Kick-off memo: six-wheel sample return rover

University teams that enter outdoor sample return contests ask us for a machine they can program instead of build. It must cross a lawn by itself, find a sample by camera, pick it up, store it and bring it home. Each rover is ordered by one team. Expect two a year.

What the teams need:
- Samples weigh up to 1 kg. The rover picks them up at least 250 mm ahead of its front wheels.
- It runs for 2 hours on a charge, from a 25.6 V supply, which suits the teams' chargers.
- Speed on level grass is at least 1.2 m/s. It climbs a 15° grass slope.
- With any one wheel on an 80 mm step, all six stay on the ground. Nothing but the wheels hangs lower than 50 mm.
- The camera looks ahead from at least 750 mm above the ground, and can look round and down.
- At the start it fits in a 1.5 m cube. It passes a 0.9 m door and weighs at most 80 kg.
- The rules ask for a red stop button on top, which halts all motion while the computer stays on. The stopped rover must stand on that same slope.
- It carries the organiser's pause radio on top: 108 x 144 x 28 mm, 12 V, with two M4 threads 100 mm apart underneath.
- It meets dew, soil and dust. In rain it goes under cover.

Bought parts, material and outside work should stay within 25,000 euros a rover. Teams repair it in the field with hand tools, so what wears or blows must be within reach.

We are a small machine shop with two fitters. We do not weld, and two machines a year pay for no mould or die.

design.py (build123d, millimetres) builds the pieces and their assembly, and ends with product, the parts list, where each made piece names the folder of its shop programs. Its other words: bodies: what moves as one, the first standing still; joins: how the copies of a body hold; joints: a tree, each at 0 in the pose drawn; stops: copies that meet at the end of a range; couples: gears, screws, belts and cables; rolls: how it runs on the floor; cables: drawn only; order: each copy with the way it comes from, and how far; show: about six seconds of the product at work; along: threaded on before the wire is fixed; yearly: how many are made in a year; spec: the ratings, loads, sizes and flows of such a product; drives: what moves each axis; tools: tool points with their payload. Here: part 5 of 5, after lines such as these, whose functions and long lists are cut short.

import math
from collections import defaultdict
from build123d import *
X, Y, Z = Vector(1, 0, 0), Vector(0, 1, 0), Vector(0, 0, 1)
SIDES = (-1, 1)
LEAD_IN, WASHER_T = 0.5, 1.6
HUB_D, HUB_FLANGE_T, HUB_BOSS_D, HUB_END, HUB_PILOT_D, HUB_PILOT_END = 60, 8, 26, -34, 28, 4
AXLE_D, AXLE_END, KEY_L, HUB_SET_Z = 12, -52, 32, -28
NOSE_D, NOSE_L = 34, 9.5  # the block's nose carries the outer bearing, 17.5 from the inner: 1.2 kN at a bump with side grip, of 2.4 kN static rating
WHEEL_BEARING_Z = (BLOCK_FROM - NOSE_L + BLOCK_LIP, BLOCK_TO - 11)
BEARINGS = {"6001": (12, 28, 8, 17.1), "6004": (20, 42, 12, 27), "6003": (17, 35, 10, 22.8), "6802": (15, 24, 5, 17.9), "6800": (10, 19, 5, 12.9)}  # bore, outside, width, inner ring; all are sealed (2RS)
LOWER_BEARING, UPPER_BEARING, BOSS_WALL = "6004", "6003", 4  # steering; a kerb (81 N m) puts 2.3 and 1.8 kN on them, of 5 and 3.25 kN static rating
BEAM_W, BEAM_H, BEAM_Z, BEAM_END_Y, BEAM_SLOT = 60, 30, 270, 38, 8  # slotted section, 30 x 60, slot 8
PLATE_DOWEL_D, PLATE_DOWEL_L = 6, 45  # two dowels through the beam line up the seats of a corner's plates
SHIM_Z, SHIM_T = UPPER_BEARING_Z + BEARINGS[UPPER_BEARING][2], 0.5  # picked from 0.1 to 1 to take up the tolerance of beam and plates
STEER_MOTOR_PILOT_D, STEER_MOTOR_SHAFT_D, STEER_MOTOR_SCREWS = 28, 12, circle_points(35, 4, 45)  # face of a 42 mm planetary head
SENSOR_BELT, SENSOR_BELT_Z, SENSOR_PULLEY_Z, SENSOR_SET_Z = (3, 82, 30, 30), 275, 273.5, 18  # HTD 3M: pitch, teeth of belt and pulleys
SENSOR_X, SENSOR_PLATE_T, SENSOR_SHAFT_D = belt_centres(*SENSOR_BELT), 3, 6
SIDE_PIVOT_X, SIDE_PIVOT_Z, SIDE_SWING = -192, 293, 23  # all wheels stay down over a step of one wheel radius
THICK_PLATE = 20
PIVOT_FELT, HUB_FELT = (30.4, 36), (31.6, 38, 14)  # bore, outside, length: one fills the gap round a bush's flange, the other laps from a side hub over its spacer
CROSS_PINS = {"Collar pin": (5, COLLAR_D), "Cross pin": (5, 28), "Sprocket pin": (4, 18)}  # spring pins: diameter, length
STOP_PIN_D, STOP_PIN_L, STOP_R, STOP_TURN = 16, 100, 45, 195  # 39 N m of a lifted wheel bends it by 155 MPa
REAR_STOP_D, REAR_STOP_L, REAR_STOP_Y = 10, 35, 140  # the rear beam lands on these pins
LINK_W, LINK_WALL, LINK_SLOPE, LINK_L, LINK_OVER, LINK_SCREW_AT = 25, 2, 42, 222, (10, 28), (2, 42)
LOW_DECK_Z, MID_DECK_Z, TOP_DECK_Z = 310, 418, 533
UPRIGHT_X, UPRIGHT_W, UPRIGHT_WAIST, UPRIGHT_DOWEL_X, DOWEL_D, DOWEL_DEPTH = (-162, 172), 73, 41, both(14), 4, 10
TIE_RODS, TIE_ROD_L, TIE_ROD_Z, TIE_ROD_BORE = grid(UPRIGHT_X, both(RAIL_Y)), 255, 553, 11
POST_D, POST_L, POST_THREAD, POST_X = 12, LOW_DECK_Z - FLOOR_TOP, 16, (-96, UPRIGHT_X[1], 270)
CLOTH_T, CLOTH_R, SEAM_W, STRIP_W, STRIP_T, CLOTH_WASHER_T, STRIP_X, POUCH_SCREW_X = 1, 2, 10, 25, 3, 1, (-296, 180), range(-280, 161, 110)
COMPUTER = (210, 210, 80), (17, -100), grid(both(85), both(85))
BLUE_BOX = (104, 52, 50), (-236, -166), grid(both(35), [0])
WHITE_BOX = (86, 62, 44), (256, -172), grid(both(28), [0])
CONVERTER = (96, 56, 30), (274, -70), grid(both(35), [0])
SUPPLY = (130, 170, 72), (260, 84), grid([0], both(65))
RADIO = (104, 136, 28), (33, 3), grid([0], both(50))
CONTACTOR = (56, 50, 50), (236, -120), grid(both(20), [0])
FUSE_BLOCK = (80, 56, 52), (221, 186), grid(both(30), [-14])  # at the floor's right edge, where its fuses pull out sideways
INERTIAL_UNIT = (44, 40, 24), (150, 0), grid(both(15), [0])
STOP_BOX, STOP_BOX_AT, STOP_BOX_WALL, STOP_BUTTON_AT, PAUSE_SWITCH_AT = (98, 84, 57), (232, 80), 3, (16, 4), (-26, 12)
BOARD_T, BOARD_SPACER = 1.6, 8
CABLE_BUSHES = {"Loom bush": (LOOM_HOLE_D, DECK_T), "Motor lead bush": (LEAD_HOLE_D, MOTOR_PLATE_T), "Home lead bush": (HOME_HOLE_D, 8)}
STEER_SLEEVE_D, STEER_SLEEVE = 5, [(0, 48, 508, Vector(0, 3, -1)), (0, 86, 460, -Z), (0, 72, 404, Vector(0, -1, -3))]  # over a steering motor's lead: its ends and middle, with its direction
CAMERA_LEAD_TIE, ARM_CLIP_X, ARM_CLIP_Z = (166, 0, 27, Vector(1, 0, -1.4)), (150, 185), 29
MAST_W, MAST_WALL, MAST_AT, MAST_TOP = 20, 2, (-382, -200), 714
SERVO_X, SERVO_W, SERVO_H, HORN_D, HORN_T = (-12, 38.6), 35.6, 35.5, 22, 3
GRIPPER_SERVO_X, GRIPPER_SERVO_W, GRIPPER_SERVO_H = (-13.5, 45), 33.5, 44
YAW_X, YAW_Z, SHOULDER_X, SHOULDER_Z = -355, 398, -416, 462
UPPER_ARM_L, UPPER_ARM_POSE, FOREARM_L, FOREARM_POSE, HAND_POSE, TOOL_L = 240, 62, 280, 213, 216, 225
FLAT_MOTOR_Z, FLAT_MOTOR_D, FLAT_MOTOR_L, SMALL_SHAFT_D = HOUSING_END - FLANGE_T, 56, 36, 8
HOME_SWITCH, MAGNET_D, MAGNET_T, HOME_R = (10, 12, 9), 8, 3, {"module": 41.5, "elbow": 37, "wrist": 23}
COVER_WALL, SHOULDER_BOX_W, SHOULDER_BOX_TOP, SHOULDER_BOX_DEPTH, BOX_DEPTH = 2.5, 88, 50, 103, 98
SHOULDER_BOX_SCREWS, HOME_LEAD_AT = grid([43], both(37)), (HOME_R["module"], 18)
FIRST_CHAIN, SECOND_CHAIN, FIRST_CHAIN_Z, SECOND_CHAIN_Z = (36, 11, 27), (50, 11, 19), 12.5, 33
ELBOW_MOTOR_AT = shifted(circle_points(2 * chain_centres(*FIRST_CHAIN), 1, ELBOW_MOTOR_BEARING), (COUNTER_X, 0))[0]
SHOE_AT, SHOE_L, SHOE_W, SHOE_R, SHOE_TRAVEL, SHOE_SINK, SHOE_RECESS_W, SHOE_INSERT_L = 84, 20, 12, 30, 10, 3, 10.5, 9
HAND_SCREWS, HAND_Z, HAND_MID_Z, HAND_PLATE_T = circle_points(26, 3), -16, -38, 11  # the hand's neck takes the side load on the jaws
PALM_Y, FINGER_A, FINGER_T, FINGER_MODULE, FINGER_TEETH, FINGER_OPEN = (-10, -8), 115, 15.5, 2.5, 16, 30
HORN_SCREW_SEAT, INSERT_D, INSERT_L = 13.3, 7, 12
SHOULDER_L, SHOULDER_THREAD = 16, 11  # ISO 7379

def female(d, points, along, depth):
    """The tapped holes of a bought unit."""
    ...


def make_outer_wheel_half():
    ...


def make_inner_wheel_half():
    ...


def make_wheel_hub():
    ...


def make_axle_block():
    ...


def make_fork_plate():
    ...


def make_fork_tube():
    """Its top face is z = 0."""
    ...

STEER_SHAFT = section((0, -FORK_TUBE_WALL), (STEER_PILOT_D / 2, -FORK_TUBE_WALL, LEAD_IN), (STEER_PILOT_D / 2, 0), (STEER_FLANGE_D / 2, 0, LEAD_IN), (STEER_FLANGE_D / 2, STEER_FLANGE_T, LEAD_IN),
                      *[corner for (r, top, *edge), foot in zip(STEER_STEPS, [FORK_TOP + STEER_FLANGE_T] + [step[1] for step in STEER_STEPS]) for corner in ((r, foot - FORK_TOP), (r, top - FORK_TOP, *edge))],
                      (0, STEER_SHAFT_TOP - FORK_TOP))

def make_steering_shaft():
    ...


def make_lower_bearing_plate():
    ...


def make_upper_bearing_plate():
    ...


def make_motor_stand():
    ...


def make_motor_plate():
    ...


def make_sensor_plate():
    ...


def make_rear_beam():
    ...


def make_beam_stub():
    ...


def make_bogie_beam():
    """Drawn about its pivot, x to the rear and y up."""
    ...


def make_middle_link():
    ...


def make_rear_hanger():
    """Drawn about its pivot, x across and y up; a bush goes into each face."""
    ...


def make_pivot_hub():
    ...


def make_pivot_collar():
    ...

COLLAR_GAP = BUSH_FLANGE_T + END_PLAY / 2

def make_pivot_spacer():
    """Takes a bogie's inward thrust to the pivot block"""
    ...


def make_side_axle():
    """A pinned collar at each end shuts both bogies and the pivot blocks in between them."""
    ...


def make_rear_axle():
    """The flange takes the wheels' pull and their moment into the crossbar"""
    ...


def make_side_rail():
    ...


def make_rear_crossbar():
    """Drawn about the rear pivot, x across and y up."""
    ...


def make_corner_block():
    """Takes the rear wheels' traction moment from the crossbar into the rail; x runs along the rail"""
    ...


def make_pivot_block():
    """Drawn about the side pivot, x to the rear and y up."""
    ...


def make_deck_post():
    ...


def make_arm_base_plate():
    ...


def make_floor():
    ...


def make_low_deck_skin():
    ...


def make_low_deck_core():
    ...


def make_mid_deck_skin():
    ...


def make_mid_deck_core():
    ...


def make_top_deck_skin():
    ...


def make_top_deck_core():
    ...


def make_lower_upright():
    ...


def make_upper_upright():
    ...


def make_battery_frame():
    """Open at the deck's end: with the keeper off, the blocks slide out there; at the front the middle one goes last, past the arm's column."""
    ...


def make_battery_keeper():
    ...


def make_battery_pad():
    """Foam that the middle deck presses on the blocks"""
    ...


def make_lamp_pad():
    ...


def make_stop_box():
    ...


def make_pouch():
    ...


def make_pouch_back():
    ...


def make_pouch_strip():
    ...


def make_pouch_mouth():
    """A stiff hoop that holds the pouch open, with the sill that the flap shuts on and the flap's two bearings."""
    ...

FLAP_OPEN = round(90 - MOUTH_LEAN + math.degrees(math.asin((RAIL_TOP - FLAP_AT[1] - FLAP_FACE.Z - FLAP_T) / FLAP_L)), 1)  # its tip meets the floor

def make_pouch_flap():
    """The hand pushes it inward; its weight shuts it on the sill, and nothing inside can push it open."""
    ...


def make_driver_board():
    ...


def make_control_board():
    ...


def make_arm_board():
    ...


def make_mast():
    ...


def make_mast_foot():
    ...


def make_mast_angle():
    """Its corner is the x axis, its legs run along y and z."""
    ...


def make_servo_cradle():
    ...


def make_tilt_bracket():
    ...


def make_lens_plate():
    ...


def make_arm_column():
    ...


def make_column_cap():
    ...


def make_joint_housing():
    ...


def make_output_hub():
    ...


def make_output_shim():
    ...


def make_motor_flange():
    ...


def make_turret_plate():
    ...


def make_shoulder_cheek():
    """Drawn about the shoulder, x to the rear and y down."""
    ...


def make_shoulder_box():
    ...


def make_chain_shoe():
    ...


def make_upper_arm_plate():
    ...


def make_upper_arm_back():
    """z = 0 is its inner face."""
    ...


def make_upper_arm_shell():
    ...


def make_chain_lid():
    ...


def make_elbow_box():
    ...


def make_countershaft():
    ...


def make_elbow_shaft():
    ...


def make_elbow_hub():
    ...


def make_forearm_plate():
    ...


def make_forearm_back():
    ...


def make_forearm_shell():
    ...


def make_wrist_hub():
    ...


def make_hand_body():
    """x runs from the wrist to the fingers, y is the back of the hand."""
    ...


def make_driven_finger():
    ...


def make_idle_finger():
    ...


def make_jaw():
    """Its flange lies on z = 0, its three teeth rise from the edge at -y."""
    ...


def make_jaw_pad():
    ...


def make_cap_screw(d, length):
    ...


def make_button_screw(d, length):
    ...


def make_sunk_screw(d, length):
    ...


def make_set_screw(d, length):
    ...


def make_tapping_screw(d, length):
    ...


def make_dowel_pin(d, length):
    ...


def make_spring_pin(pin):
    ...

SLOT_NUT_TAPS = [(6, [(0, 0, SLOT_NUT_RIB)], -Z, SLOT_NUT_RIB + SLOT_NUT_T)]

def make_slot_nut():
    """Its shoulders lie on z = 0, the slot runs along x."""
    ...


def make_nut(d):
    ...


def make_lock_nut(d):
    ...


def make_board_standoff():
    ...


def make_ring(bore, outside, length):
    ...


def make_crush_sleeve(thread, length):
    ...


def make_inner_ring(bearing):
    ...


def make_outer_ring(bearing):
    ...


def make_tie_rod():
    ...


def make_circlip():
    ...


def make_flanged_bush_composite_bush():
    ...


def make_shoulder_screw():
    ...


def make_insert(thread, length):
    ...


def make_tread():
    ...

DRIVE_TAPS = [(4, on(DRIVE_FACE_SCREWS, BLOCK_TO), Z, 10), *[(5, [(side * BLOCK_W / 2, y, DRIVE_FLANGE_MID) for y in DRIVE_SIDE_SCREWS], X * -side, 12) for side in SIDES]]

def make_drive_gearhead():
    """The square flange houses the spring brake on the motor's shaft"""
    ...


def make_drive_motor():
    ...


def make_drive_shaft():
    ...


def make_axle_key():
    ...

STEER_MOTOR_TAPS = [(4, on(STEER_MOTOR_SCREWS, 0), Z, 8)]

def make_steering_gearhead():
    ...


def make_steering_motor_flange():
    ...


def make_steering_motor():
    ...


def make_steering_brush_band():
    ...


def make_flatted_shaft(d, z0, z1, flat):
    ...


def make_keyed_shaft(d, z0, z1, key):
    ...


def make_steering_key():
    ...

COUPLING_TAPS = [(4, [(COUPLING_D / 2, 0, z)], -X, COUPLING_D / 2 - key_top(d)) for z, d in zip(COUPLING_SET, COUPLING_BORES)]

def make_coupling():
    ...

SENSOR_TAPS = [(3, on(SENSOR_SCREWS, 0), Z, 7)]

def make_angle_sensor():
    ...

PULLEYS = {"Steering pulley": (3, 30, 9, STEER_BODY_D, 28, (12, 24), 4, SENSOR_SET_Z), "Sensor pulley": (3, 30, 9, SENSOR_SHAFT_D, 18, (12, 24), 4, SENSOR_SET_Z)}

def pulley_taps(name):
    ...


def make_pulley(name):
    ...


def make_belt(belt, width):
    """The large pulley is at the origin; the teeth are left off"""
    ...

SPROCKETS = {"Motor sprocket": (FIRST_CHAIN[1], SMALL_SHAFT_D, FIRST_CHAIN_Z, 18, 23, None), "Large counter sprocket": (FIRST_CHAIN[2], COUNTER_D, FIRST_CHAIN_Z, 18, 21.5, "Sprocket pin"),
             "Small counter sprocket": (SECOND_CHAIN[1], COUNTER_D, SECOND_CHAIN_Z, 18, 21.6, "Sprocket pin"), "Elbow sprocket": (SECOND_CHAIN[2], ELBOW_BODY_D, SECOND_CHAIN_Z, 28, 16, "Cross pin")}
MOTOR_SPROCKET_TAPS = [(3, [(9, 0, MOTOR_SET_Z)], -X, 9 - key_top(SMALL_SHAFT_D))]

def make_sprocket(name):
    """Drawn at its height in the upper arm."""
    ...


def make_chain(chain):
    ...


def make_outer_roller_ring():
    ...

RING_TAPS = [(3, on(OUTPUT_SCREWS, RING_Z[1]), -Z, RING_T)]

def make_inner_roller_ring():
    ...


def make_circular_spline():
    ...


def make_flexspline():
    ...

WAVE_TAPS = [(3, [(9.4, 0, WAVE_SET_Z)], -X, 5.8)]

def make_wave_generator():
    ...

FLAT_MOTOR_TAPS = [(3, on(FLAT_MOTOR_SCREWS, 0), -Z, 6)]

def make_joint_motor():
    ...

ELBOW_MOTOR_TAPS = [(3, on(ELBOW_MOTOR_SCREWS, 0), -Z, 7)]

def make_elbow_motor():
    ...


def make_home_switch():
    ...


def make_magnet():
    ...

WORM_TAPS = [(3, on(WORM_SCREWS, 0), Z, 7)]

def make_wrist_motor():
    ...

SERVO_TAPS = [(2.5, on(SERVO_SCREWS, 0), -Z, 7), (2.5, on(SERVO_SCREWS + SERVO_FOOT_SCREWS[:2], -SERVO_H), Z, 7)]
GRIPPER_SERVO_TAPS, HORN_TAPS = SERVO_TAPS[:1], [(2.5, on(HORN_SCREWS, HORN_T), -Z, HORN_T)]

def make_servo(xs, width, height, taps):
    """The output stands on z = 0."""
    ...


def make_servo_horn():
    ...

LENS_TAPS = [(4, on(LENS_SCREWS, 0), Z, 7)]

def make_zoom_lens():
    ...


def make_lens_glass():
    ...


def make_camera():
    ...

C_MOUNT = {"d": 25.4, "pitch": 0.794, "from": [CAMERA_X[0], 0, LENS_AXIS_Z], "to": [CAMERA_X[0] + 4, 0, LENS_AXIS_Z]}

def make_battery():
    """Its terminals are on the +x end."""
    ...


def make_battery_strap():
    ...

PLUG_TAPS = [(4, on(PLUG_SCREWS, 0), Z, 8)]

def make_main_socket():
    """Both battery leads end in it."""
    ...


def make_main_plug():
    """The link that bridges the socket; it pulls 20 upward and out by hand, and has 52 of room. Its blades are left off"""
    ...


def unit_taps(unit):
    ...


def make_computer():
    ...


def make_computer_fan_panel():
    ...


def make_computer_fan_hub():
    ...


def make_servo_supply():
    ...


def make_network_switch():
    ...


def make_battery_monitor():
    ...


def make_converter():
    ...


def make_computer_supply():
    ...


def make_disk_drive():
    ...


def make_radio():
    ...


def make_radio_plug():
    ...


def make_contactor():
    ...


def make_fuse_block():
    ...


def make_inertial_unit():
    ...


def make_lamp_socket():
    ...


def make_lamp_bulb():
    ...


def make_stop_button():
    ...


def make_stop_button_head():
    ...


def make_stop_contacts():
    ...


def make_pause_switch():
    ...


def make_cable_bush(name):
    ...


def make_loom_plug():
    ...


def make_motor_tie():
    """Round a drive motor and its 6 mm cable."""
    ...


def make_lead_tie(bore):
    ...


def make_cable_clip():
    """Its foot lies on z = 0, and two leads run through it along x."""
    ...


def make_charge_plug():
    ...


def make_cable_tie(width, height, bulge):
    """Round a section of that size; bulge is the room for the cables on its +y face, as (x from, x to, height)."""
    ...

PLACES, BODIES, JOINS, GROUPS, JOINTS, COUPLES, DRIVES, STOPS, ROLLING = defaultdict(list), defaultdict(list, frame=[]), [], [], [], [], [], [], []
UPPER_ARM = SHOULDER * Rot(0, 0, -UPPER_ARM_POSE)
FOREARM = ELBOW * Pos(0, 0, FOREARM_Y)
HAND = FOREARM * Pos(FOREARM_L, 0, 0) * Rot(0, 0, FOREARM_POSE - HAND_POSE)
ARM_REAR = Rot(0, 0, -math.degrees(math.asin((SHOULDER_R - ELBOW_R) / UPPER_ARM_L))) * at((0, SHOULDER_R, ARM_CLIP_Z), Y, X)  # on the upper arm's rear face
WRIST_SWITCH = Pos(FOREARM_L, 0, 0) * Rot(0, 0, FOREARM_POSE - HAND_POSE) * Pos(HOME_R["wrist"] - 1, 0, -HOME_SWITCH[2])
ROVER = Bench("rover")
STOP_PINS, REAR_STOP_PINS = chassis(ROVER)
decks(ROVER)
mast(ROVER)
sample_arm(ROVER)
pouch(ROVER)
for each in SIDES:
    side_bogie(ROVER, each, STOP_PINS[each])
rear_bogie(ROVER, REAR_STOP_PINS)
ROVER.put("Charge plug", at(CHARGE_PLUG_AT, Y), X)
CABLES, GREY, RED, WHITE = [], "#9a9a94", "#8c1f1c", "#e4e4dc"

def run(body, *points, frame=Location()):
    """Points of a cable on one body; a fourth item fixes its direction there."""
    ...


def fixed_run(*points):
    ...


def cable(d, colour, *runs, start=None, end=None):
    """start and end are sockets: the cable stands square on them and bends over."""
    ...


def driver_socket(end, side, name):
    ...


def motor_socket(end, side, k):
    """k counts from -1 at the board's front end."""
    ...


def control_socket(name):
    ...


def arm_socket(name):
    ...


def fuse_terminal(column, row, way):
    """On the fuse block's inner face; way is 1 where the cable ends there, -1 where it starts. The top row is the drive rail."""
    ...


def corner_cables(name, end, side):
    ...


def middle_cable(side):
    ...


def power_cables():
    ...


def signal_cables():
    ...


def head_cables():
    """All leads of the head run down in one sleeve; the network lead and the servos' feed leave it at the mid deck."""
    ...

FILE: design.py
def arm_cables():
    cable(5, "black", fixed_run((YAW_X, 0, YAW_Z + FLAT_MOTOR_Z - FLAT_MOTOR_L, -Z), (YAW_X + 18, 0, 281, X), (-300, 0, 281, X), (-250, 50, 274), (-192, 110, 271), (-120, 140, 290)), end=motor_socket(-1, 1, 1))
    home = YAW_X - HOME_R["module"] - HOME_SWITCH[0] / 2
    cable(2, "black", fixed_run((home, 0, 391, -X), (home - 9, 3, 380), (-400, 26, 336), (-370, 52, 296), (-310, 56, 276), (-250, 66, 272), (-192, 72, 272), (-120, 66, 280)), end=driver_socket(-1, 1, "home"))
    z, (x, y) = 11 - SHOULDER_BOX_DEPTH, HOME_LEAD_AT
    cable(2, "black", run("turret", (x, HOME_SWITCH[1] / 2, -4.5, Y), (x, y - 0.5, -12, -Z), (x, y, -22, -Z), (38, 17, -60), (25.7, 11.2, -76), frame=UPPER_ARM))  # the shoulder's home switch joins its motor's cable
    cable(5, "black", run("turret", (-FLAT_MOTOR_D / 2, 0, z, -X), (-50, 0, z, -X), frame=UPPER_ARM), fixed_run((-464, -110, 366), (-452, -146, 312), (-402, -148, 285), (-350, -126, 282), (-310, -114, 285), (-192, -128, 271), (-120, -140, 290)),
          end=motor_socket(-1, -1, 1))
    cable(2, "black", fixed_run((-192, -128, 271, X), (-160, -116, 286)), end=driver_socket(-1, -1, "home"))
    for name, lane, ending in (("supply", 0, fixed_run((-100, 40, 298), (120, 40, 305), (200, 62, 300)) + fuse_terminal(4, 2, 1)), ("bus", 8, fixed_run((-130, 30, 282)))):
        cable(4, RED if name == "supply" else GREY, arm_socket(name), run("shoulder", (66, 24, -58 + 2 * lane), frame=UPPER_ARM), run("turret", (-342 + lane, -108, 492), (-356 + lane, -150, 450)),
              fixed_run((-364 + lane, -162, 380), (-346 + lane, -126, 322), (-304, -56 + lane, 298), (-250, -6 + lane, 274), (-192, 30 + lane, 272)), ending, end=control_socket("arm bus") if name == "bus" else None)
    x = ELBOW_MOTOR_AT[0]
    cable(3, "black", arm_socket("elbow"), run("shoulder", (x - 3, -15.2, -78), (x, -25.5, -88, -Y), (x, -47, -88, -Y), frame=UPPER_ARM))

    def over(lane):
        """Round the upper arm's foot, up its rear face through the clips, and over the elbow; lane is -1 or 1."""
        foot = run("shoulder", (100, -4, -30 - 4 * lane), (76 + 2.5 * lane, 12, -12), (72 + 2.5 * lane, 41, -7), (80 + 2.5 * lane, 56, 10), frame=UPPER_ARM)
        rear = run("shoulder", *[(x, -2.1 * lane, 3.1, X) for x in (118, *ARM_CLIP_X)], frame=UPPER_ARM * ARM_REAR)
        return (foot + rear + run("shoulder", (236, 37, 38 + 2.5 * lane), (266, 26, 41 + 2.5 * lane), (277, 0, 42.5 + 2.5 * lane), frame=UPPER_ARM)
                + run("elbow", (-6, 37, -1.5 + 2.5 * lane), (46, 37, 8.5 + 2.5 * lane), frame=FOREARM))
    cable(4, "black", arm_socket("wrist"), over(1), run("elbow", (82, 38, 17), (104, 26, 17.5), (130, 8, 17), (FOREARM_L - 113, 5, 17, X), frame=FOREARM))
    cable(4, WHITE, arm_socket("gripper"), over(-1), run("elbow", (130, 34, 4, X), (235, 33, 2, X), (276, 58, -2), (316, 52, -4), frame=FOREARM),
          run("wrist", (38, 22, -6), (44, -12, -10), (FINGER_A - GRIPPER_SERVO_X[1], -30, -20, X), frame=HAND))
    # The home switches of elbow and wrist join the wrist motor's cable at its plug
    cable(2, "black", run("elbow", (HOME_R["elbow"] + HOME_SWITCH[0] / 2, 0, 8, X), (90, 2, 12), (130, 6, 14), (FOREARM_L - 113, 5, 14, X), frame=FOREARM))
    cable(2, "black", run("elbow", (0, HOME_SWITCH[1] / 2, 6, Y), frame=FOREARM * WRIST_SWITCH), run("elbow", (288, 26, -3), (240, 31, -2, -X), (150, 33, -1, -X), (114, 43, 12), (102, 32, 21, -Y), (112, 17, 21), (132, 8, 20),
                                                                                                        (FOREARM_L - 113, 5, 20, X), frame=FOREARM))


for corner_name, corner_end, corner_side in (("front left", -1, -1), ("front right", -1, 1), ("rear left", 1, -1), ("rear right", 1, 1)):
    corner_cables(corner_name, corner_end, corner_side)
for each in SIDES:
    middle_cable(each)
power_cables()
signal_cables()
head_cables()
arm_cables()


def copies(piece, shape):
    return [place * shape for place in PLACES[piece]]


if __name__ == "__main__":
    assembly = Compound(children=[
        *copies("Rear crossbar", make_rear_crossbar()),  # Rear crossbar
        *copies("Corner block", make_corner_block()),  # Corner block
        *copies("Side rail", make_side_rail()),  # Side rail
        *copies("Rear axle", make_rear_axle()),  # Rear axle
        *copies("Arm base plate", make_arm_base_plate()),  # Arm base plate
        *copies("Floor", make_floor()),  # Floor
        *copies("Driver board", make_driver_board()),  # Driver board
        *copies("Control board", make_control_board()),  # Control board
        *copies("Pivot block", make_pivot_block()),  # Pivot block
        *copies("Deck post", make_deck_post()),  # Deck post
        *copies("Pouch", make_pouch()),  # Pouch
        *copies("Pouch back", make_pouch_back()),  # Pouch back
        *copies("Pouch mouth", make_pouch_mouth()),  # Pouch mouth
        *copies("Pouch flap", make_pouch_flap()),  # Pouch flap
        *copies("Pouch strip", make_pouch_strip()),  # Pouch strip
        *copies("Side axle", make_side_axle()),  # Side axle
        *copies("Low deck skin", make_low_deck_skin()),  # Low deck skin
        *copies("Low deck core", make_low_deck_core()),  # Low deck core
        *copies("Battery frame", make_battery_frame()),  # Battery frame
        *copies("Battery keeper", make_battery_keeper()),  # Battery keeper
        *copies("Lower upright", make_lower_upright()),  # Lower upright
        *copies("Mid deck skin", make_mid_deck_skin()),  # Mid deck skin
        *copies("Mid deck core", make_mid_deck_core()),  # Mid deck core
        *copies("Battery pad", make_battery_pad()),  # Battery pad
        *copies("Upper upright", make_upper_upright()),  # Upper upright
        *copies("Top deck skin", make_top_deck_skin()),  # Top deck skin
        *copies("Top deck core", make_top_deck_core()),  # Top deck core
        *copies("Lamp pad", make_lamp_pad()),  # Lamp pad
        *copies("Stop box", make_stop_box()),  # Stop box
        *copies("Mast foot", make_mast_foot()),  # Mast foot
        *copies("Mast", make_mast()),  # Mast
        *copies("Mast angle", make_mast_angle()),  # Mast angle
        *copies("Servo cradle", make_servo_cradle()),  # Servo cradle
        *copies("Lens plate", make_lens_plate()),  # Lens plate
        *copies("Tilt bracket", make_tilt_bracket()),  # Tilt bracket
        *copies("Arm column", make_arm_column()),  # Arm column
        *copies("Column cap", make_column_cap()),  # Column cap
        *copies("Output hub", make_output_hub()),  # Output hub
        *copies("Output shim", make_output_shim()),  # Output shim
        *copies("Joint housing", make_joint_housing()),  # Joint housing
        *copies("Motor flange", make_motor_flange()),  # Motor flange
        *copies("Turret plate", make_turret_plate()),  # Turret plate
        *copies("Shoulder cheek", make_shoulder_cheek()),  # Shoulder cheek
        *copies("Shoulder box", make_shoulder_box()),  # Shoulder box
        *copies("Upper arm plate", make_upper_arm_plate()),  # Upper arm plate
        *copies("Elbow box", make_elbow_box()),  # Elbow box
        *copies("Arm board", make_arm_board()),  # Arm board
        *copies("Countershaft", make_countershaft()),  # Countershaft
        *copies("Elbow shaft", make_elbow_shaft()),  # Elbow shaft
        *copies("Chain lid", make_chain_lid()),  # Chain lid
        *copies("Chain shoe", make_chain_shoe()),  # Chain shoe
        *copies("Upper arm shell", make_upper_arm_shell()),  # Upper arm shell
        *copies("Upper arm back", make_upper_arm_back()),  # Upper arm back
        *copies("Forearm plate", make_forearm_plate()),  # Forearm plate
        *copies("Elbow hub", make_elbow_hub()),  # Elbow hub
        *copies("Forearm shell", make_forearm_shell()),  # Forearm shell
        *copies("Forearm back", make_forearm_back()),  # Forearm back
        *copies("Wrist hub", make_wrist_hub()),  # Wrist hub
        *copies("Hand body", make_hand_body()),  # Hand body
        *copies("Driven finger", make_driven_finger()),  # Driven finger
        *copies("Jaw", make_jaw()),  # Jaw
        *copies("Jaw pad", make_jaw_pad()),  # Jaw pad
        *copies("Idle finger", make_idle_finger()),  # Idle finger
        *copies("Bogie beam", make_bogie_beam()),  # Bogie beam
        *copies("Pivot hub", make_pivot_hub()),  # Pivot hub
        *copies("Beam stub", make_beam_stub()),  # Beam stub
        *copies("Upper bearing plate", make_upper_bearing_plate()),  # Upper bearing plate
        *copies("Motor stand", make_motor_stand()),  # Motor stand
        *copies("Lower bearing plate", make_lower_bearing_plate()),  # Lower bearing plate
        *copies("Fork tube", make_fork_tube()),  # Fork tube
        *copies("Steering shaft", make_steering_shaft()),  # Steering shaft
        *copies("Axle block", make_axle_block()),  # Axle block
        *copies("Wheel hub", make_wheel_hub()),  # Wheel hub
        *copies("Outer wheel half", make_outer_wheel_half()),  # Outer wheel half
        *copies("Inner wheel half", make_inner_wheel_half()),  # Inner wheel half
        *copies("Fork plate", make_fork_plate()),  # Fork plate
        *copies("Sensor plate", make_sensor_plate()),  # Sensor plate
        *copies("Motor plate", make_motor_plate()),  # Motor plate
        *copies("Middle link", make_middle_link()),  # Middle link
        *copies("Pivot collar", make_pivot_collar()),  # Pivot collar
        *copies("Rear hanger", make_rear_hanger()),  # Rear hanger
        *copies("Rear beam", make_rear_beam()),  # Rear beam
        *copies("Crush sleeve M6x23", make_crush_sleeve(6, 23)),  # Crush sleeve M6x23
        *copies("Rear stop pin", make_dowel_pin(REAR_STOP_D, REAR_STOP_L)),  # Rear stop pin
        *copies("Contactor", make_contactor()),  # Contactor
        *copies("Fuse block", make_fuse_block()),  # Fuse block
        *copies("Inertial unit", make_inertial_unit()),  # Inertial unit
        *copies("Board standoff", make_board_standoff()),  # Board standoff
        *copies("Side stop pin", make_dowel_pin(STOP_PIN_D, STOP_PIN_L)),  # Side stop pin
        *copies("Loom bush", make_cable_bush("Loom bush")),  # Loom bush
        *copies("Main socket", make_main_socket()),  # Main socket
        *copies("Main plug", make_main_plug()),  # Main plug
        *copies("Battery", make_battery()),  # Battery
        *copies("Battery strap", make_battery_strap()),  # Battery strap
        *copies("Computer", make_computer()),  # Computer
        *copies("Computer fan panel", make_computer_fan_panel()),  # Computer fan panel
        *copies("Computer fan hub", make_computer_fan_hub()),  # Computer fan hub
        *copies("Servo supply", make_servo_supply()),  # Servo supply
        *copies("Battery monitor", make_battery_monitor()),  # Battery monitor
        *copies("Converter", make_converter()),  # Converter
        *copies("Computer supply", make_computer_supply()),  # Computer supply
        *copies("Disk drive", make_disk_drive()),  # Disk drive
        *copies("Network switch", make_network_switch()),  # Network switch
        *copies("Radio", make_radio()),  # Radio
        *copies("Radio plug", make_radio_plug()),  # Radio plug
        *copies("Lamp socket", make_lamp_socket()),  # Lamp socket
        *copies("Lamp bulb", make_lamp_bulb()),  # Lamp bulb
        *copies("Stop button", make_stop_button()),  # Stop button
        *copies("Stop button head", make_stop_button_head()),  # Stop button head
        *copies("Stop button nut", make_ring(22, 29, 6)),  # Stop button nut
        *copies("Stop contacts", make_stop_contacts()),  # Stop contacts
        *copies("Pause switch", make_pause_switch()),  # Pause switch
        *copies("Pause switch nut", make_ring(6, 10, 3)),  # Pause switch nut
        *copies("Tie rod", make_tie_rod()),  # Tie rod
        *copies("Loom plug", make_loom_plug()),  # Loom plug
        *copies("Crush sleeve M5x18", make_crush_sleeve(5, 18)),  # Crush sleeve M5x18
        *copies("Crush sleeve M4x18", make_crush_sleeve(4, 18)),  # Crush sleeve M4x18
        *copies("Mast tie", make_cable_tie(MAST_W, MAST_W, (-10, 2, 13))),  # Mast tie
        *copies("Servo", make_servo(SERVO_X, SERVO_W, SERVO_H, SERVO_TAPS)),  # Servo
        *copies("Gripper servo", make_servo(GRIPPER_SERVO_X, GRIPPER_SERVO_W, GRIPPER_SERVO_H, GRIPPER_SERVO_TAPS)),  # Gripper servo
        *copies("Gripper horn", make_servo_horn()),  # Gripper horn
        *copies("Servo horn", make_servo_horn()),  # Servo horn
        *copies("Zoom lens", make_zoom_lens()),  # Zoom lens
        *copies("Lens glass", make_lens_glass()),  # Lens glass
        *copies("Camera", make_camera()),  # Camera
        *copies("Outer roller ring", make_outer_roller_ring()),  # Outer roller ring
        *copies("Inner roller ring", make_inner_roller_ring()),  # Inner roller ring
        *copies("Flexspline", make_flexspline()),  # Flexspline
        *copies("Circular spline", make_circular_spline()),  # Circular spline
        *copies("Joint motor", make_joint_motor()),  # Joint motor
        *copies("Joint motor shaft", make_flatted_shaft(SMALL_SHAFT_D, -10, 16, (4, 16))),  # Joint motor shaft
        *copies("Wave generator", make_wave_generator()),  # Wave generator
        *copies("Elbow motor", make_elbow_motor()),  # Elbow motor
        *copies("Elbow motor shaft", make_keyed_shaft(SMALL_SHAFT_D, -10, 23, (10, 22))),  # Elbow motor shaft
        *copies("Bearing 6800 outer ring", make_outer_ring("6800")),  # Bearing 6800 outer ring
        *copies("Bearing 6800 inner ring", make_inner_ring("6800")),  # Bearing 6800 inner ring
        *copies("Bearing 6802 outer ring", make_outer_ring("6802")),  # Bearing 6802 outer ring
        *copies("Bearing 6802 inner ring", make_inner_ring("6802")),  # Bearing 6802 inner ring
        *copies("Motor sprocket", make_sprocket("Motor sprocket")),  # Motor sprocket
        *copies("Large counter sprocket", make_sprocket("Large counter sprocket")),  # Large counter sprocket
        *copies("Small counter sprocket", make_sprocket("Small counter sprocket")),  # Small counter sprocket
        *copies("Elbow sprocket", make_sprocket("Elbow sprocket")),  # Elbow sprocket
        *copies("Cross pin", make_spring_pin("Cross pin")),  # Cross pin
        *copies("Sprocket pin", make_spring_pin("Sprocket pin")),  # Sprocket pin
        *copies("Collar pin", make_spring_pin("Collar pin")),  # Collar pin
        *copies("First chain", make_chain(FIRST_CHAIN)),  # First chain
        *copies("Second chain", make_chain(SECOND_CHAIN)),  # Second chain
        *copies("Wrist motor", make_wrist_motor()),  # Wrist motor
        *copies("Wrist motor shaft", make_flatted_shaft(SMALL_SHAFT_D, -20, 17, (-20, -1))),  # Wrist motor shaft
        *copies("Home switch", make_home_switch()),  # Home switch
        *copies("Home magnet", make_magnet()),  # Home magnet
        *copies("Pivot insert", make_insert(6, INSERT_L)),  # Pivot insert
        *copies("Shoe insert", make_insert(5, SHOE_INSERT_L)),  # Shoe insert
        *copies("Shoulder screw", make_shoulder_screw()),  # Shoulder screw
        *copies("Pivot bush", make_flanged_bush_composite_bush()),  # Pivot bush
        *copies("Pivot spacer", make_pivot_spacer()),  # Pivot spacer
        *copies("Pivot felt", make_ring(*PIVOT_FELT, COLLAR_GAP)),  # Pivot felt
        *copies("Hub felt", make_ring(*HUB_FELT)),  # Hub felt
        *copies("Slot nut", make_slot_nut()),  # Slot nut
        *copies("Bearing 6004 outer ring", make_outer_ring("6004")),  # Bearing 6004 outer ring
        *copies("Bearing 6004 inner ring", make_inner_ring("6004")),  # Bearing 6004 inner ring
        *copies("Bearing 6003 outer ring", make_outer_ring("6003")),  # Bearing 6003 outer ring
        *copies("Bearing 6003 inner ring", make_inner_ring("6003")),  # Bearing 6003 inner ring
        *copies("Bearing 6001 outer ring", make_outer_ring("6001")),  # Bearing 6001 outer ring
        *copies("Bearing 6001 inner ring", make_inner_ring("6001")),  # Bearing 6001 inner ring
        *copies("Drive gearhead", make_drive_gearhead()),  # Drive gearhead
        *copies("Drive motor", make_drive_motor()),  # Drive motor
        *copies("Drive shaft", make_drive_shaft()),  # Drive shaft
        *copies("Axle spacer", make_ring(AXLE_D + 0.1, 16, WHEEL_BEARING_Z[0] - HUB_PILOT_END)),  # Axle spacer
        *copies("Inner bearing spacer", make_ring(AXLE_D + 0.1, 16, NOSE_L)),  # Inner bearing spacer
        *copies("Outer bearing spacer", make_ring(24, 27.9, NOSE_L)),  # Outer bearing spacer
        *copies("Axle key", make_axle_key()),  # Axle key
        *copies("Tread", make_tread()),  # Tread
        *copies("Motor tie", make_motor_tie()),  # Motor tie
        *copies("Steering pulley", make_pulley("Steering pulley")),  # Steering pulley
        *copies("Shim", make_ring(BEARINGS[UPPER_BEARING][0] + 0.1, 24, SHIM_T)),  # Shim
        *copies("Circlip", make_circlip()),  # Circlip
        *copies("Steering key", make_steering_key()),  # Steering key
        *copies("Angle sensor", make_angle_sensor()),  # Angle sensor
        *copies("Sensor shaft", make_flatted_shaft(SENSOR_SHAFT_D, -37, 10, (-37, -12))),  # Sensor shaft
        *copies("Sensor pulley", make_pulley("Sensor pulley")),  # Sensor pulley
        *copies("Sensor belt", make_belt(SENSOR_BELT, 9)),  # Sensor belt
        *copies("Coupling", make_coupling()),  # Coupling
        *copies("Motor lead bush", make_cable_bush("Motor lead bush")),  # Motor lead bush
        *copies("Home lead bush", make_cable_bush("Home lead bush")),  # Home lead bush
        *copies("Steering gearhead", make_steering_gearhead()),  # Steering gearhead
        *copies("Steering motor flange", make_steering_motor_flange()),  # Steering motor flange
        *copies("Steering motor", make_steering_motor()),  # Steering motor
        *copies("Steering brush band", make_steering_brush_band()),  # Steering brush band
        *copies("Steering motor shaft", make_keyed_shaft(STEER_MOTOR_SHAFT_D, -30, 10, (-28, -8))),  # Steering motor shaft
        *copies("Crush sleeve M5x23", make_crush_sleeve(5, 23)),  # Crush sleeve M5x23
        *copies("Link tie", make_cable_tie(LINK_W, LINK_W, (-3, 3, 5.6))),  # Link tie
        *copies("Beam tie", make_cable_tie(BEAM_W, BEAM_H, (-22, -11, 4.6))),  # Beam tie
        *copies("Lead tie", make_lead_tie(STEER_SLEEVE_D)),  # Lead tie
        *copies("Bundle tie", make_lead_tie(9)),  # Bundle tie
        *copies("Cable clip", make_cable_clip()),  # Cable clip
        *copies("Charge plug", make_charge_plug()),  # Charge plug
        *copies("Button screw M3x35", make_button_screw(3, 35)),  # Button screw M3x35
        *copies("Button screw M3x12", make_button_screw(3, 12)),  # Button screw M3x12
        *copies("Button screw M3x5", make_button_screw(3, 5)),  # Button screw M3x5
        *copies("Button screw M3x8", make_button_screw(3, 8)),  # Button screw M3x8
        *copies("Button screw M4x10", make_button_screw(4, 10)),  # Button screw M4x10
        *copies("Button screw M4x12", make_button_screw(4, 12)),  # Button screw M4x12
        *copies("Button screw M4x16", make_button_screw(4, 16)),  # Button screw M4x16
        *copies("Button screw M5x10", make_button_screw(5, 10)),  # Button screw M5x10
        *copies("Button screw M5x16", make_button_screw(5, 16)),  # Button screw M5x16
        *copies("Button screw M5x35", make_button_screw(5, 35)),  # Button screw M5x35
        *copies("Button screw M6x20", make_button_screw(6, 20)),  # Button screw M6x20
        *copies("Cap screw M2.5x10", make_cap_screw(2.5, 10)),  # Cap screw M2.5x10
        *copies("Cap screw M2.5x16", make_cap_screw(2.5, 16)),  # Cap screw M2.5x16
        *copies("Cap screw M2.5x5", make_cap_screw(2.5, 5)),  # Cap screw M2.5x5
        *copies("Cap screw M2.5x8", make_cap_screw(2.5, 8)),  # Cap screw M2.5x8
        *copies("Cap screw M3x10", make_cap_screw(3, 10)),  # Cap screw M3x10
        *copies("Cap screw M3x12", make_cap_screw(3, 12)),  # Cap screw M3x12
        *copies("Cap screw M3x14", make_cap_screw(3, 14)),  # Cap screw M3x14
        *copies("Cap screw M3x16", make_cap_screw(3, 16)),  # Cap screw M3x16
        *copies("Cap screw M3x20", make_cap_screw(3, 20)),  # Cap screw M3x20
        *copies("Cap screw M3x8", make_cap_screw(3, 8)),  # Cap screw M3x8
        *copies("Cap screw M4x12", make_cap_screw(4, 12)),  # Cap screw M4x12
        *copies("Cap screw M4x16", make_cap_screw(4, 16)),  # Cap screw M4x16
        *copies("Cap screw M4x20", make_cap_screw(4, 20)),  # Cap screw M4x20
        *copies("Cap screw M4x30", make_cap_screw(4, 30)),  # Cap screw M4x30
        *copies("Cap screw M5x10", make_cap_screw(5, 10)),  # Cap screw M5x10
        *copies("Cap screw M5x20", make_cap_screw(5, 20)),  # Cap screw M5x20
        *copies("Cap screw M5x30", make_cap_screw(5, 30)),  # Cap screw M5x30
        *copies("Cap screw M5x35", make_cap_screw(5, 35)),  # Cap screw M5x35
        *copies("Cap screw M5x45", make_cap_screw(5, 45)),  # Cap screw M5x45
        *copies("Cap screw M6x20", make_cap_screw(6, 20)),  # Cap screw M6x20
        *copies("Cap screw M6x30", make_cap_screw(6, 30)),  # Cap screw M6x30
        *copies("Cap screw M6x35", make_cap_screw(6, 35)),  # Cap screw M6x35
        *copies("Cap screw M6x40", make_cap_screw(6, 40)),  # Cap screw M6x40
        *copies("Dowel pin 4x28", make_dowel_pin(4, 28)),  # Dowel pin 4x28
        *copies("Dowel pin 6x45", make_dowel_pin(PLATE_DOWEL_D, PLATE_DOWEL_L)),  # Dowel pin 6x45
        *copies("Lock nut M6", make_lock_nut(6)),  # Lock nut M6
        *copies("Nut M4", make_nut(4)),  # Nut M4
        *copies("Nut M5", make_nut(5)),  # Nut M5
        *copies("Set screw M3x5", make_set_screw(3, 5)),  # Set screw M3x5
        *copies("Set screw M4x5", make_set_screw(4, 5)),  # Set screw M4x5
        *copies("Set screw M4x6", make_set_screw(4, 6)),  # Set screw M4x6
        *copies("Set screw M5x6", make_set_screw(5, 6)),  # Set screw M5x6
        *copies("Set screw M6x6", make_set_screw(6, 6)),  # Set screw M6x6
        *copies("Sunk screw M3x10", make_sunk_screw(3, 10)),  # Sunk screw M3x10
        *copies("Sunk screw M4x12", make_sunk_screw(4, 12)),  # Sunk screw M4x12
        *copies("Sunk screw M4x16", make_sunk_screw(4, 16)),  # Sunk screw M4x16
        *copies("Sunk screw M4x45", make_sunk_screw(4, 45)),  # Sunk screw M4x45
        *copies("Tapping screw 2.9x9.5", make_tapping_screw(2.9, 9.5)),  # Tapping screw 2.9x9.5
        *copies("Tapping screw 3.5x19", make_tapping_screw(3.5, 19)),  # Tapping screw 3.5x19
        *copies("Tapping screw 3.5x9.5", make_tapping_screw(3.5, 9.5)),  # Tapping screw 3.5x9.5
        *copies("Washer M6", make_ring(6.4, 12, WASHER_T)),  # Washer M6
        *copies("Cloth washer", make_ring(4.3, 12, CLOTH_WASHER_T)),  # Cloth washer
    ])


# ---------------------------------------------------------------- The product
ALLOY, BRIGHT, PALE, BLACK = "aluminium 6061-T6", "aluminium", "#a9b6b2 paint", "black plastic"
MADE = {
    (ALLOY, BRIGHT): ["Wheel hub", "Axle block", "Lower bearing plate", "Upper bearing plate", "Motor stand", "Motor plate", "Sensor plate", "Bogie beam", "Rear hanger", "Rear crossbar", "Corner block", "Pivot block",
                      "Arm base plate", "Lower upright", "Upper upright", "Pouch strip", "Mast foot", "Lens plate", "Column cap", "Joint housing", "Motor flange", "Turret plate", "Elbow hub"],
    (ALLOY, "#8b8d86 anodised aluminium"): ["Fork plate"],
    (ALLOY, "#1e1e20 anodised aluminium"): ["Pivot hub", "Pivot collar", "Pivot spacer", "Wrist hub"],
    (ALLOY, "#3f6f9a anodised aluminium"): ["Deck post"],
    (ALLOY, PALE): ["Arm column", "Shoulder cheek", "Upper arm plate", "Upper arm back", "Chain lid", "Forearm plate", "Forearm back"],
    ("aluminium 6063-T6", BRIGHT): ["Fork tube", "Rear beam", "Beam stub", "Middle link", "Side rail", "Mast", "Mast angle"],
    ("aluminium 5052-H32", BRIGHT): ["Floor", "Low deck skin", "Mid deck skin", "Top deck skin", "Jaw"],
    ("aluminium 5052-H32", "#1e1e20 anodised aluminium"): ["Servo cradle", "Tilt bracket"],
    ("stainless steel 303", "stainless steel"): ["Output hub", "Countershaft", "Elbow shaft"],
    ("stainless steel 304", "stainless steel"): ["Output shim"],
    ("stainless steel 420", "stainless steel"): ["Steering shaft"],
    ("alloy steel 42CrMo4", "nickel"): ["Side axle", "Rear axle"],  # tempered tube and bar, yield 650 MPa; a kerb bends them by 260 at most
    ("PA12", BLACK): ["Outer wheel half", "Inner wheel half", "Hand body", "Driven finger", "Idle finger", "Chain shoe", "Pouch mouth", "Pouch flap"],
    ("PA12", PALE): ["Shoulder box", "Elbow box", "Upper arm shell", "Forearm shell"],
    ("PA12", "#cfc3a2 plastic"): ["Stop box"],
    ("PP", "#dcdcd2 plastic"): ["Battery frame", "Battery keeper"],
    ("rubber EPDM", "#8a8c88 rubber"): ["Jaw pad"],
    ("foam", "#4a4a44 foam"): ["Battery pad", "Lamp pad"],
    ("fabric", "#5b4420 fabric"): ["Pouch", "Pouch back"],
    ("FR4", "#2f6b3a plastic"): ["Driver board", "Control board", "Arm board"]}

def unit(name, material, finish, grams, taps=(), **more):
    threads = [thread for tap in taps for thread in female(*tap)] + more.pop("threads", [])
    return {"bought": name, "material": material, "finish": finish, "grams": grams, **({"threads": threads} if threads else {}), **more}


def panel_thread(male, d, pitch, z0, z1):
    return [{"male": male, "d": d, "pitch": pitch, "from": [0, 0, z0], "to": [0, 0, z1]}]


DRIVE_UNIT = "planetary gear motor 63 mm, 24 V 100 W, 26:1, 135 rpm, 6 N m, with encoder and power-off brake 0.32 N m 5 W"
STEER_UNIT = "planetary gear motor 42 mm, 24 V 20 W, 244:1, 13 rpm, 10 N m, encoder"
SENSOR_UNIT = "absolute angle sensor 5 V, 12 bit, 6 mm shaft"
ROLLER_UNIT = "bolted crossed roller bearing 20 x 70 x 12, sealed"
WAVE_UNIT = "strain wave gear set 60 mm with twelve fixing holes and six M5 output holes, 100:1, 24 N m rated"
JOINT_UNIT = "flat DC servo motor 56 mm, 24 V 30 W, 0.3 N m, with encoder and power-off brake"
ELBOW_UNIT = "planetary gear motor 42 mm, 24 V 10 W, 20 rpm, 3 N m, with encoder and power-off brake"
WRIST_UNIT = "worm gear motor 24 V 10 rpm, 3.5 N m, 58 x 40, shaft 8 mm, encoder"
SERVO_UNIT = "bus servo 12 V, 35.6 x 50.6 x 35.5, 3.7 N m stall, with position sensor"
GRIPPER_UNIT = "bus servo 24 V (30 V at most), 33.5 x 58.5 x 44, 9.2 N m and 2.4 A stall, with position sensor"
LENS_UNIT = "motor zoom lens 12 to 120 mm, C-mount, 12 V"
PLUG_UNIT = "battery disconnect 120 A, socket with pull-out link"
COMPUTER_UNIT = "compact computer 12 V 45 W with fan"
RADIO_UNIT = "pause radio 12 V 2 W with whip aerial and keyed plug"
LAMP_UNIT = "LED warning lamp 24 V 3 W with socket"
STOP_UNIT = "latching emergency stop for a 22 mm hole, flat 40 mm cap, two break contacts"
PAUSE_UNIT = "toggle switch 24 V 2 A, 6 mm bush"
BOUGHT = {
    "Tread": unit("rough-top belting 25 x 5, cut to length", "rubber", "#a68a52 rubber", 70),
    "Drive gearhead": unit(DRIVE_UNIT, "steel and aluminium", "steel", 720, DRIVE_TAPS),
    "Drive motor": unit(DRIVE_UNIT, "steel", "black paint", 1150),
    "Drive shaft": unit(DRIVE_UNIT, "steel C45", "bright steel", 95),
    "Axle key": unit("parallel key DIN 6885 B 4 x 4 x 32", "steel C45", "steel", 4),
    "Axle spacer": unit("spacer sleeve 12 x 16 x 13.5", "aluminium", BRIGHT, 3),
    "Inner bearing spacer": unit("spacer sleeve 12 x 16 x 9.5", "aluminium", BRIGHT, 2),
    "Outer bearing spacer": unit("spacer sleeve 24 x 28 x 9.5", "aluminium", BRIGHT, 4),
    "Steering gearhead": unit(STEER_UNIT, "steel", "black paint", 440, STEER_MOTOR_TAPS),
    "Steering motor flange": unit(STEER_UNIT, "aluminium", BRIGHT, 25),
    "Steering motor": unit(STEER_UNIT, "steel", "black paint", 300),
    "Steering brush band": unit(STEER_UNIT, "aluminium", BRIGHT, 4),
    "Steering motor shaft": unit(STEER_UNIT, "steel C45", "steel", 36),
    "Coupling": unit("jaw coupling 30 x 52, keyed bores 15 and 12, 12.5 N m rated, 25 N m peak", "aluminium", "#77735f anodised aluminium", 75, COUPLING_TAPS),
    "Steering key": unit("parallel key DIN 6885 A 5 x 5 x 16", "steel C45", "steel", 3),
    "Shim": unit("shim ring DIN 988 17 x 24 x 0.5", "spring steel", "steel", 0.7),
    "Circlip": unit("external circlip DIN 471 17 x 1", "spring steel", "black steel", 1, flexible=True),
    "Angle sensor": unit(SENSOR_UNIT, "aluminium", BRIGHT, 55, SENSOR_TAPS),
    "Sensor shaft": unit(SENSOR_UNIT, "stainless steel", "steel", 9),
    **{name: unit(f"timing pulley HTD {p[0]}M, {p[1]} teeth, {p[2]} mm belt, bore {p[3]}", "aluminium 6061", BRIGHT, round(p[0] * p[1] * (p[2] + 3) / 35), pulley_taps(name)) for name, p in PULLEYS.items()},
    "Sensor belt": unit(f"timing belt HTD 3M, 9 wide, endless, {SENSOR_BELT[0] * SENSOR_BELT[1]} long", "rubber", "black rubber", 5, flexible=True),
    **{name: unit(f"sprocket 05B-1, {teeth} teeth, bore {bore}, {'cross-drilled' if pin else 'keyed'}", "steel C45", "steel", round(teeth ** 2 / 9) + hub - bore, () if pin else MOTOR_SPROCKET_TAPS)
       for name, (teeth, bore, _, hub, _, pin) in SPROCKETS.items()},
    **{name: unit(f"roller chain 05B-1, {chain[0]} pitches, with connecting link", "steel", "grey steel", round(1.45 * chain[0])) for name, chain in (("First chain", FIRST_CHAIN), ("Second chain", SECOND_CHAIN))},
    "Home switch": unit("Hall switch 5 V, potted, with lead", "PBT-GF30", BLACK, 3),
    "Home magnet": {"bought": f"MAGNET {MAGNET_D}x{MAGNET_T}"},
    **{f"Bearing {size} {ring} ring": {"bought": f"BEARING {size}"} for size in BEARINGS for ring in ("inner", "outer")},
    "Side stop pin": unit(f"hardened dowel pin ISO 8734 {STOP_PIN_D} x {STOP_PIN_L}", "hardened stainless steel", "bright steel", 157),
    "Rear stop pin": unit(f"hardened dowel pin ISO 8734 {REAR_STOP_D} x {REAR_STOP_L}", "hardened stainless steel", "bright steel", 21),
    **{pin: unit(f"spring pin ISO 8752 {d} x {length}", "spring steel", "black steel", round(d * d * length / 250, 1)) for pin, (d, length) in CROSS_PINS.items()},
    "Slot nut": unit("T-slot nut M6 for a 30 mm profile, slot 8", "steel", "zinc steel", 9, SLOT_NUT_TAPS),
    "Pivot bush": unit("flanged composite bush 20 x 23 x 16.5, flange 30", "mild steel strip with sintered bronze and PTFE lining", "tin-plated steel", 15.82),
    "Pivot felt": unit("felt ring 30 x 36 x 3, pressed to 1.75", "wool felt", "#8b857a fabric", 0.3, flexible=True),
    "Hub felt": unit("felt ring 31 x 38 x 14", "wool felt", "#8b857a fabric", 1.5, flexible=True),
    "Outer roller ring": unit(ROLLER_UNIT, "bearing steel", "bright steel", 190),
    "Inner roller ring": unit(ROLLER_UNIT, "bearing steel", "bright steel", 100, RING_TAPS),
    "Circular spline": unit(WAVE_UNIT, "cast iron", "grey steel", 75),
    "Flexspline": unit(WAVE_UNIT, "alloy steel", "bright steel", 30),
    "Wave generator": unit(WAVE_UNIT, "bearing steel", "bright steel", 45, WAVE_TAPS),
    "Joint motor": unit(JOINT_UNIT, "steel", "black paint", 330, FLAT_MOTOR_TAPS),
    "Joint motor shaft": unit(JOINT_UNIT, "steel C45", "steel", 10),
    "Elbow motor": unit(ELBOW_UNIT, "steel", "black paint", 520, ELBOW_MOTOR_TAPS),
    "Elbow motor shaft": unit(ELBOW_UNIT, "steel C45", "steel", 11),
    "Wrist motor": unit(WRIST_UNIT, "zinc and steel", "grey zinc steel", 300, WORM_TAPS),
    "Wrist motor shaft": unit(WRIST_UNIT, "steel C45", "steel", 14),
    "Servo": unit(SERVO_UNIT, "PA6-GF30", BLACK, 68, SERVO_TAPS),
    "Servo horn": unit(SERVO_UNIT, "aluminium", "#1e1e20 anodised aluminium", 4, HORN_TAPS),
    "Gripper servo": unit(GRIPPER_UNIT, "aluminium", "#1e1e20 anodised aluminium", 161, GRIPPER_SERVO_TAPS),
    "Gripper horn": unit(GRIPPER_UNIT, "aluminium", "#1e1e20 anodised aluminium", 4, HORN_TAPS),
    "Shoulder screw": unit(f"shoulder screw 8 x {SHOULDER_L}, M6, ISO 7379", "alloy steel", "black steel", 14, threads=panel_thread(True, 6, 1, -SHOULDER_L, -SHOULDER_L - SHOULDER_THREAD)),
    "Zoom lens": unit(LENS_UNIT, "aluminium", "black paint", 560, LENS_TAPS, threads=[{"male": True, **C_MOUNT}]),
    "Lens glass": unit(LENS_UNIT, "glass", "#1c2a3a plastic", 15),
    "Camera": unit("network camera 12 V 3 W, 29 x 29 x 42, C-mount", "aluminium", "#2b2426 paint", 90, threads=[{"male": False, **C_MOUNT}]),
    "Battery": unit("LiFePO4 battery block 12.8 V 15 Ah, 45 A peak, with protection and thermistor", "ABS", "#2d6f9c plastic", 2000),
    **{f"{name} deck core": unit("aramid honeycomb core, 6.4 mesh, 48 kg/m3, 8 thick, cut to size", "aramid paper", "#c9bd8c plastic", grams) for name, grams in (("Low", 100), ("Mid", 100), ("Top", 130))},
    "Battery strap": unit("lashing strap 12 mm with cam buckle", "webbing", "#8e2f38 fabric", 45, flexible=True),
    "Main socket": unit(PLUG_UNIT, "PC", "#b5172b plastic", 70, PLUG_TAPS),
    "Main plug": unit(PLUG_UNIT, "PC", "#b5172b plastic", 40),
    "Computer": unit(COMPUTER_UNIT, "steel", "#cfd09a paint", 1700, unit_taps(COMPUTER)),
    "Computer fan panel": unit(COMPUTER_UNIT, "ABS", BLACK, 25),
    "Computer fan hub": unit(COMPUTER_UNIT, "ABS", "#cfd09a plastic", 2),
    "Servo supply": unit("DC-DC converter 24 V to 12 V 8 A", "aluminium", "#27346b paint", 300, unit_taps(BLUE_BOX)),
    "Network switch": unit("network switch, five ports, 12 V 3 W", "steel", "#a3a08c paint", 220),
    "Battery monitor": unit("battery monitor 24 V with two outputs", "ABS", "#d4d5cc plastic", 140, unit_taps(WHITE_BOX)),
    "Converter": unit("DC-DC converter 24 V to 12 V 3 A", "aluminium", BRIGHT, 190, unit_taps(CONVERTER)),
    "Computer supply": unit("enclosed DC-DC supply 24 V to 12 V 150 W with fan", "aluminium", "#8f928e paint", 750, unit_taps(SUPPLY)),
    "Disk drive": unit("solid state disk in a case, 5 V 3 W", "aluminium", "#25272a paint", 220),
    "Radio": unit(RADIO_UNIT, "steel", "#2a2a28 paint", 380, unit_taps(RADIO)),
    "Radio plug": unit(RADIO_UNIT, "PA6", "#eee9d6 plastic", 8),
    "Contactor": unit("DC contactor 100 A, coil 24 V 4 W", "PA6-GF30", BLACK, 190, unit_taps(CONTACTOR)),
    "Fuse block": unit("fuse block, 100 A main fuse and nine blade fuses on two bars", "PBT-GF30", BLACK, 220, unit_taps(FUSE_BLOCK)),
    "Inertial unit": unit("inertial measuring unit 5 V", "aluminium", "#c8641e paint", 40, unit_taps(INERTIAL_UNIT)),
    "Lamp socket": unit(LAMP_UNIT, "PA6", BLACK, 22),
    "Lamp bulb": unit(LAMP_UNIT, "PC", "#f3e2cf plastic", 14),
    "Stop button": unit(STOP_UNIT, "PA6", BLACK, 14, threads=panel_thread(True, 22, 1.5, -13, -0.5)),
    "Stop button head": unit(STOP_UNIT, "PA6", "red plastic", 14),
    "Stop button nut": unit(STOP_UNIT, "PA6", "grey plastic", 4, threads=panel_thread(False, 22, 1.5, 0, 6)),
    "Stop contacts": unit(STOP_UNIT, "PA6", "grey plastic", 28),
    "Pause switch": unit(PAUSE_UNIT, "brass", "chrome", 6, threads=panel_thread(True, 6, 0.75, -STOP_BOX_WALL, 8)),
    "Pause switch nut": unit(PAUSE_UNIT, "brass", "chrome", 1, threads=panel_thread(False, 6, 0.75, 0, 3)),
    "Charge plug": unit("two-pole charge plug 15 A with sunk contacts, moulded on its lead", "PVC", BLACK, 9),
    "Loom plug": unit("keyed six-way plug and socket, mated, 13 A", "PA6", "#eee9d6 plastic", 14),
    **{name: unit(f"nylon cable tie 4.8 wide, drawn round the {what}", "PA6", finish, 1.5, flexible=True)
       for name, what, finish in (("Motor tie", "motor", BLACK), ("Beam tie", "beam", "white plastic"), ("Link tie", "link", "white plastic"), ("Mast tie", "mast", BLACK))},
    "Lead tie": unit("nylon cable tie 2.5 wide, drawn round the sleeve on a steering motor's lead", "PA6", "white plastic", 0.2, flexible=True),
    "Bundle tie": unit("nylon cable tie 2.5 wide, drawn round the camera's leads", "PA6", "white plastic", 0.2, flexible=True),
    "Cable clip": unit("self-adhesive cable clip 14 x 18", "PA6", "white plastic", 0.6),
    **{piece: unit(f"spacer sleeve for {piece.split()[-1].replace('x', ', ')} long", "aluminium", BRIGHT, 2) for piece in PLACES if piece.startswith("Crush sleeve")},
    **{piece: unit(f"flanged rubber cable bush for a {hole} mm hole, {length} long", "rubber", "black rubber", 2) for piece, (hole, length) in CABLE_BUSHES.items()},
    "Cloth washer": unit("large washer ISO 7093 M4", "stainless steel", "steel", 0.8),
    "Board standoff": unit(f"hexagon standoff M3 x {BOARD_SPACER}, tapped through", "brass", "nickel", 1.3, [(3, [(0, 0, 0)], Z, BOARD_SPACER)]),
    "Pivot insert": {"bought": f"INSERT M6x{INSERT_L}"},
    "Shoe insert": {"bought": f"INSERT M5x{SHOE_INSERT_L}"},
    "Tie rod": {"bought": f"ROD M6x{TIE_ROD_L}"}}
# Screws and set screws in metal go in with medium thread locker.
STANDARDS = {"Cap screw": "ISO4762", "Button screw": "ISO7380", "Sunk screw": "ISO10642", "Set screw": "ISO4026", "Tapping screw": "TAPPING", "Dowel pin": "ISO2338", "Nut": "ISO4032", "Lock nut": "ISO7040", "Washer": "ISO7089"}
FASTENERS = {piece: {"bought": f"{STANDARDS[kind]} {size}"} for piece in PLACES for kind, _, size in [piece.rpartition(" ")] if kind in STANDARDS}
PIECES = {**{piece: {"folder": piece.lower().replace(" ", "_"), "material": material, "finish": finish} for (material, finish), pieces in MADE.items() for piece in pieces}, **BOUGHT, **FASTENERS}
PIECES["Deck post"]["threads"] = female(6, [(0, 0, POST_L)], -Z, POST_THREAD)  # for the tie rods
PIECES["Pivot block"]["threads"] = female(6, [(UPRIGHT_X[0] - SIDE_PIVOT_X, LOW_DECK_Z - SIDE_PIVOT_Z, THICK_PLATE / 2)], -Y, 16)

STOWING = [(122, 44, -61, 11, FLAP_OPEN), (129, 38, -49, 11, FLAP_OPEN), (140, 36, -36, 11, FLAP_OPEN), (140, 36, -36, 18, FLAP_OPEN), (129, 38, -49, 11, FLAP_OPEN), (122, 44, -61, 11, FLAP_OPEN), (117, 54, -75, 11, 0)]

product = {
    "name": "Six-wheel sample return rover",
    "yearly": 2,
    "pieces": PIECES,
    "bodies": dict(BODIES),
    "joins": JOINS,
    "joints": JOINTS,
    "stops": STOPS,
    "couples": COUPLES,
    "drives": DRIVES,
    "rolls": {"along": [-1, 0, 0], "wheels": ROLLING},
    "tools": [{"on": "Jaw-1", "at": list((HAND * Pos(TOOL_L, 0, HAND_MID_Z)).position), "payload_kg": 1}],
    # Battery rail, 25.6 V (29.2 V full) 45 Ah, 135 A peak: six blocks, two in series and three side by side, through the main plug to the 100 A fuse. Charge lead: 15 A fuse.
    # and the servo supply (5 A fuse), whose 12 V 8 A go up the mast to pan and tilt.
    # Logic rail, always on: control board (3.5 A, 5 A fuse, XT30); battery monitor (10 A fuse), and from it computer supply (12 V 12 A: computer, disk) and converter (12 V 3 A: network switch).
    # The control board makes 12 V 0.5 A for camera and lens motors and 12 V 0.5 A for the radio, and takes pause switch, lamp (0.5 A fuse), inertial unit and computer.
    # The camera's network lead runs straight to the network switch, and another from there to the computer.
    # The bus cable to each board holds RS-485, LOGIC (1 A fuse), on which the controllers keep their counts through a stop, and RUN (2 A, 3 A fuse).
    # RUN comes through the stop button's break contacts and feeds the contactor's coil and all nine power-off brakes: the button cuts every drive and sets every brake.
    # Each driver board has three H bridges, each with encoder input and brake output, an angle input and a home input. Its channels serve its corner's steering
    # (4 A peak) and wheel (11 A peak), and then the shoulder (front left) or turret (front right), 4 A peak, with its home switch, or the middle wheel (rear).
    # The arm board drives the elbow with its brake and the wrist (2 A peak each), reads their home switches, and feeds the gripper servo (2.4 A, 3 A fuse).
    "cables": CABLES,
    "order": GROUPS + ROVER.steps,
    "show": [{"move": {"roll": 300, "pan": 40, "tilt": -10}, "seconds": 1},
             {"move": {"pan": -20, "tilt": -45, "shoulder": 50, "elbow": 70, "gripper": 28,
                       **{f"{end} {hand} steering": 38 * way for end, hand, way in (("front", "left", -1), ("front", "right", 1), ("rear", "left", 1), ("rear", "right", -1))}}, "seconds": 1},
             {"move": {"turret": 12, "shoulder": 97, "elbow": 50, "wrist": 5}, "seconds": 0.8},
             {"move": {"gripper": 11}, "seconds": 0.3},
             {"move": {"turret": 0, "shoulder": 100, "elbow": 58, "wrist": -40}, "seconds": 0.5},
             {"move": {"shoulder": 117, "elbow": 54, "wrist": -75, "tilt": 0}, "seconds": 0.5},
             *[{"move": dict(zip(("shoulder", "elbow", "wrist", "gripper", "flap"), pose)), "seconds": 0.3} for pose in STOWING]],
    "spec": {"grams": 64000, "volts": 25.6, "run_hours": 2}}
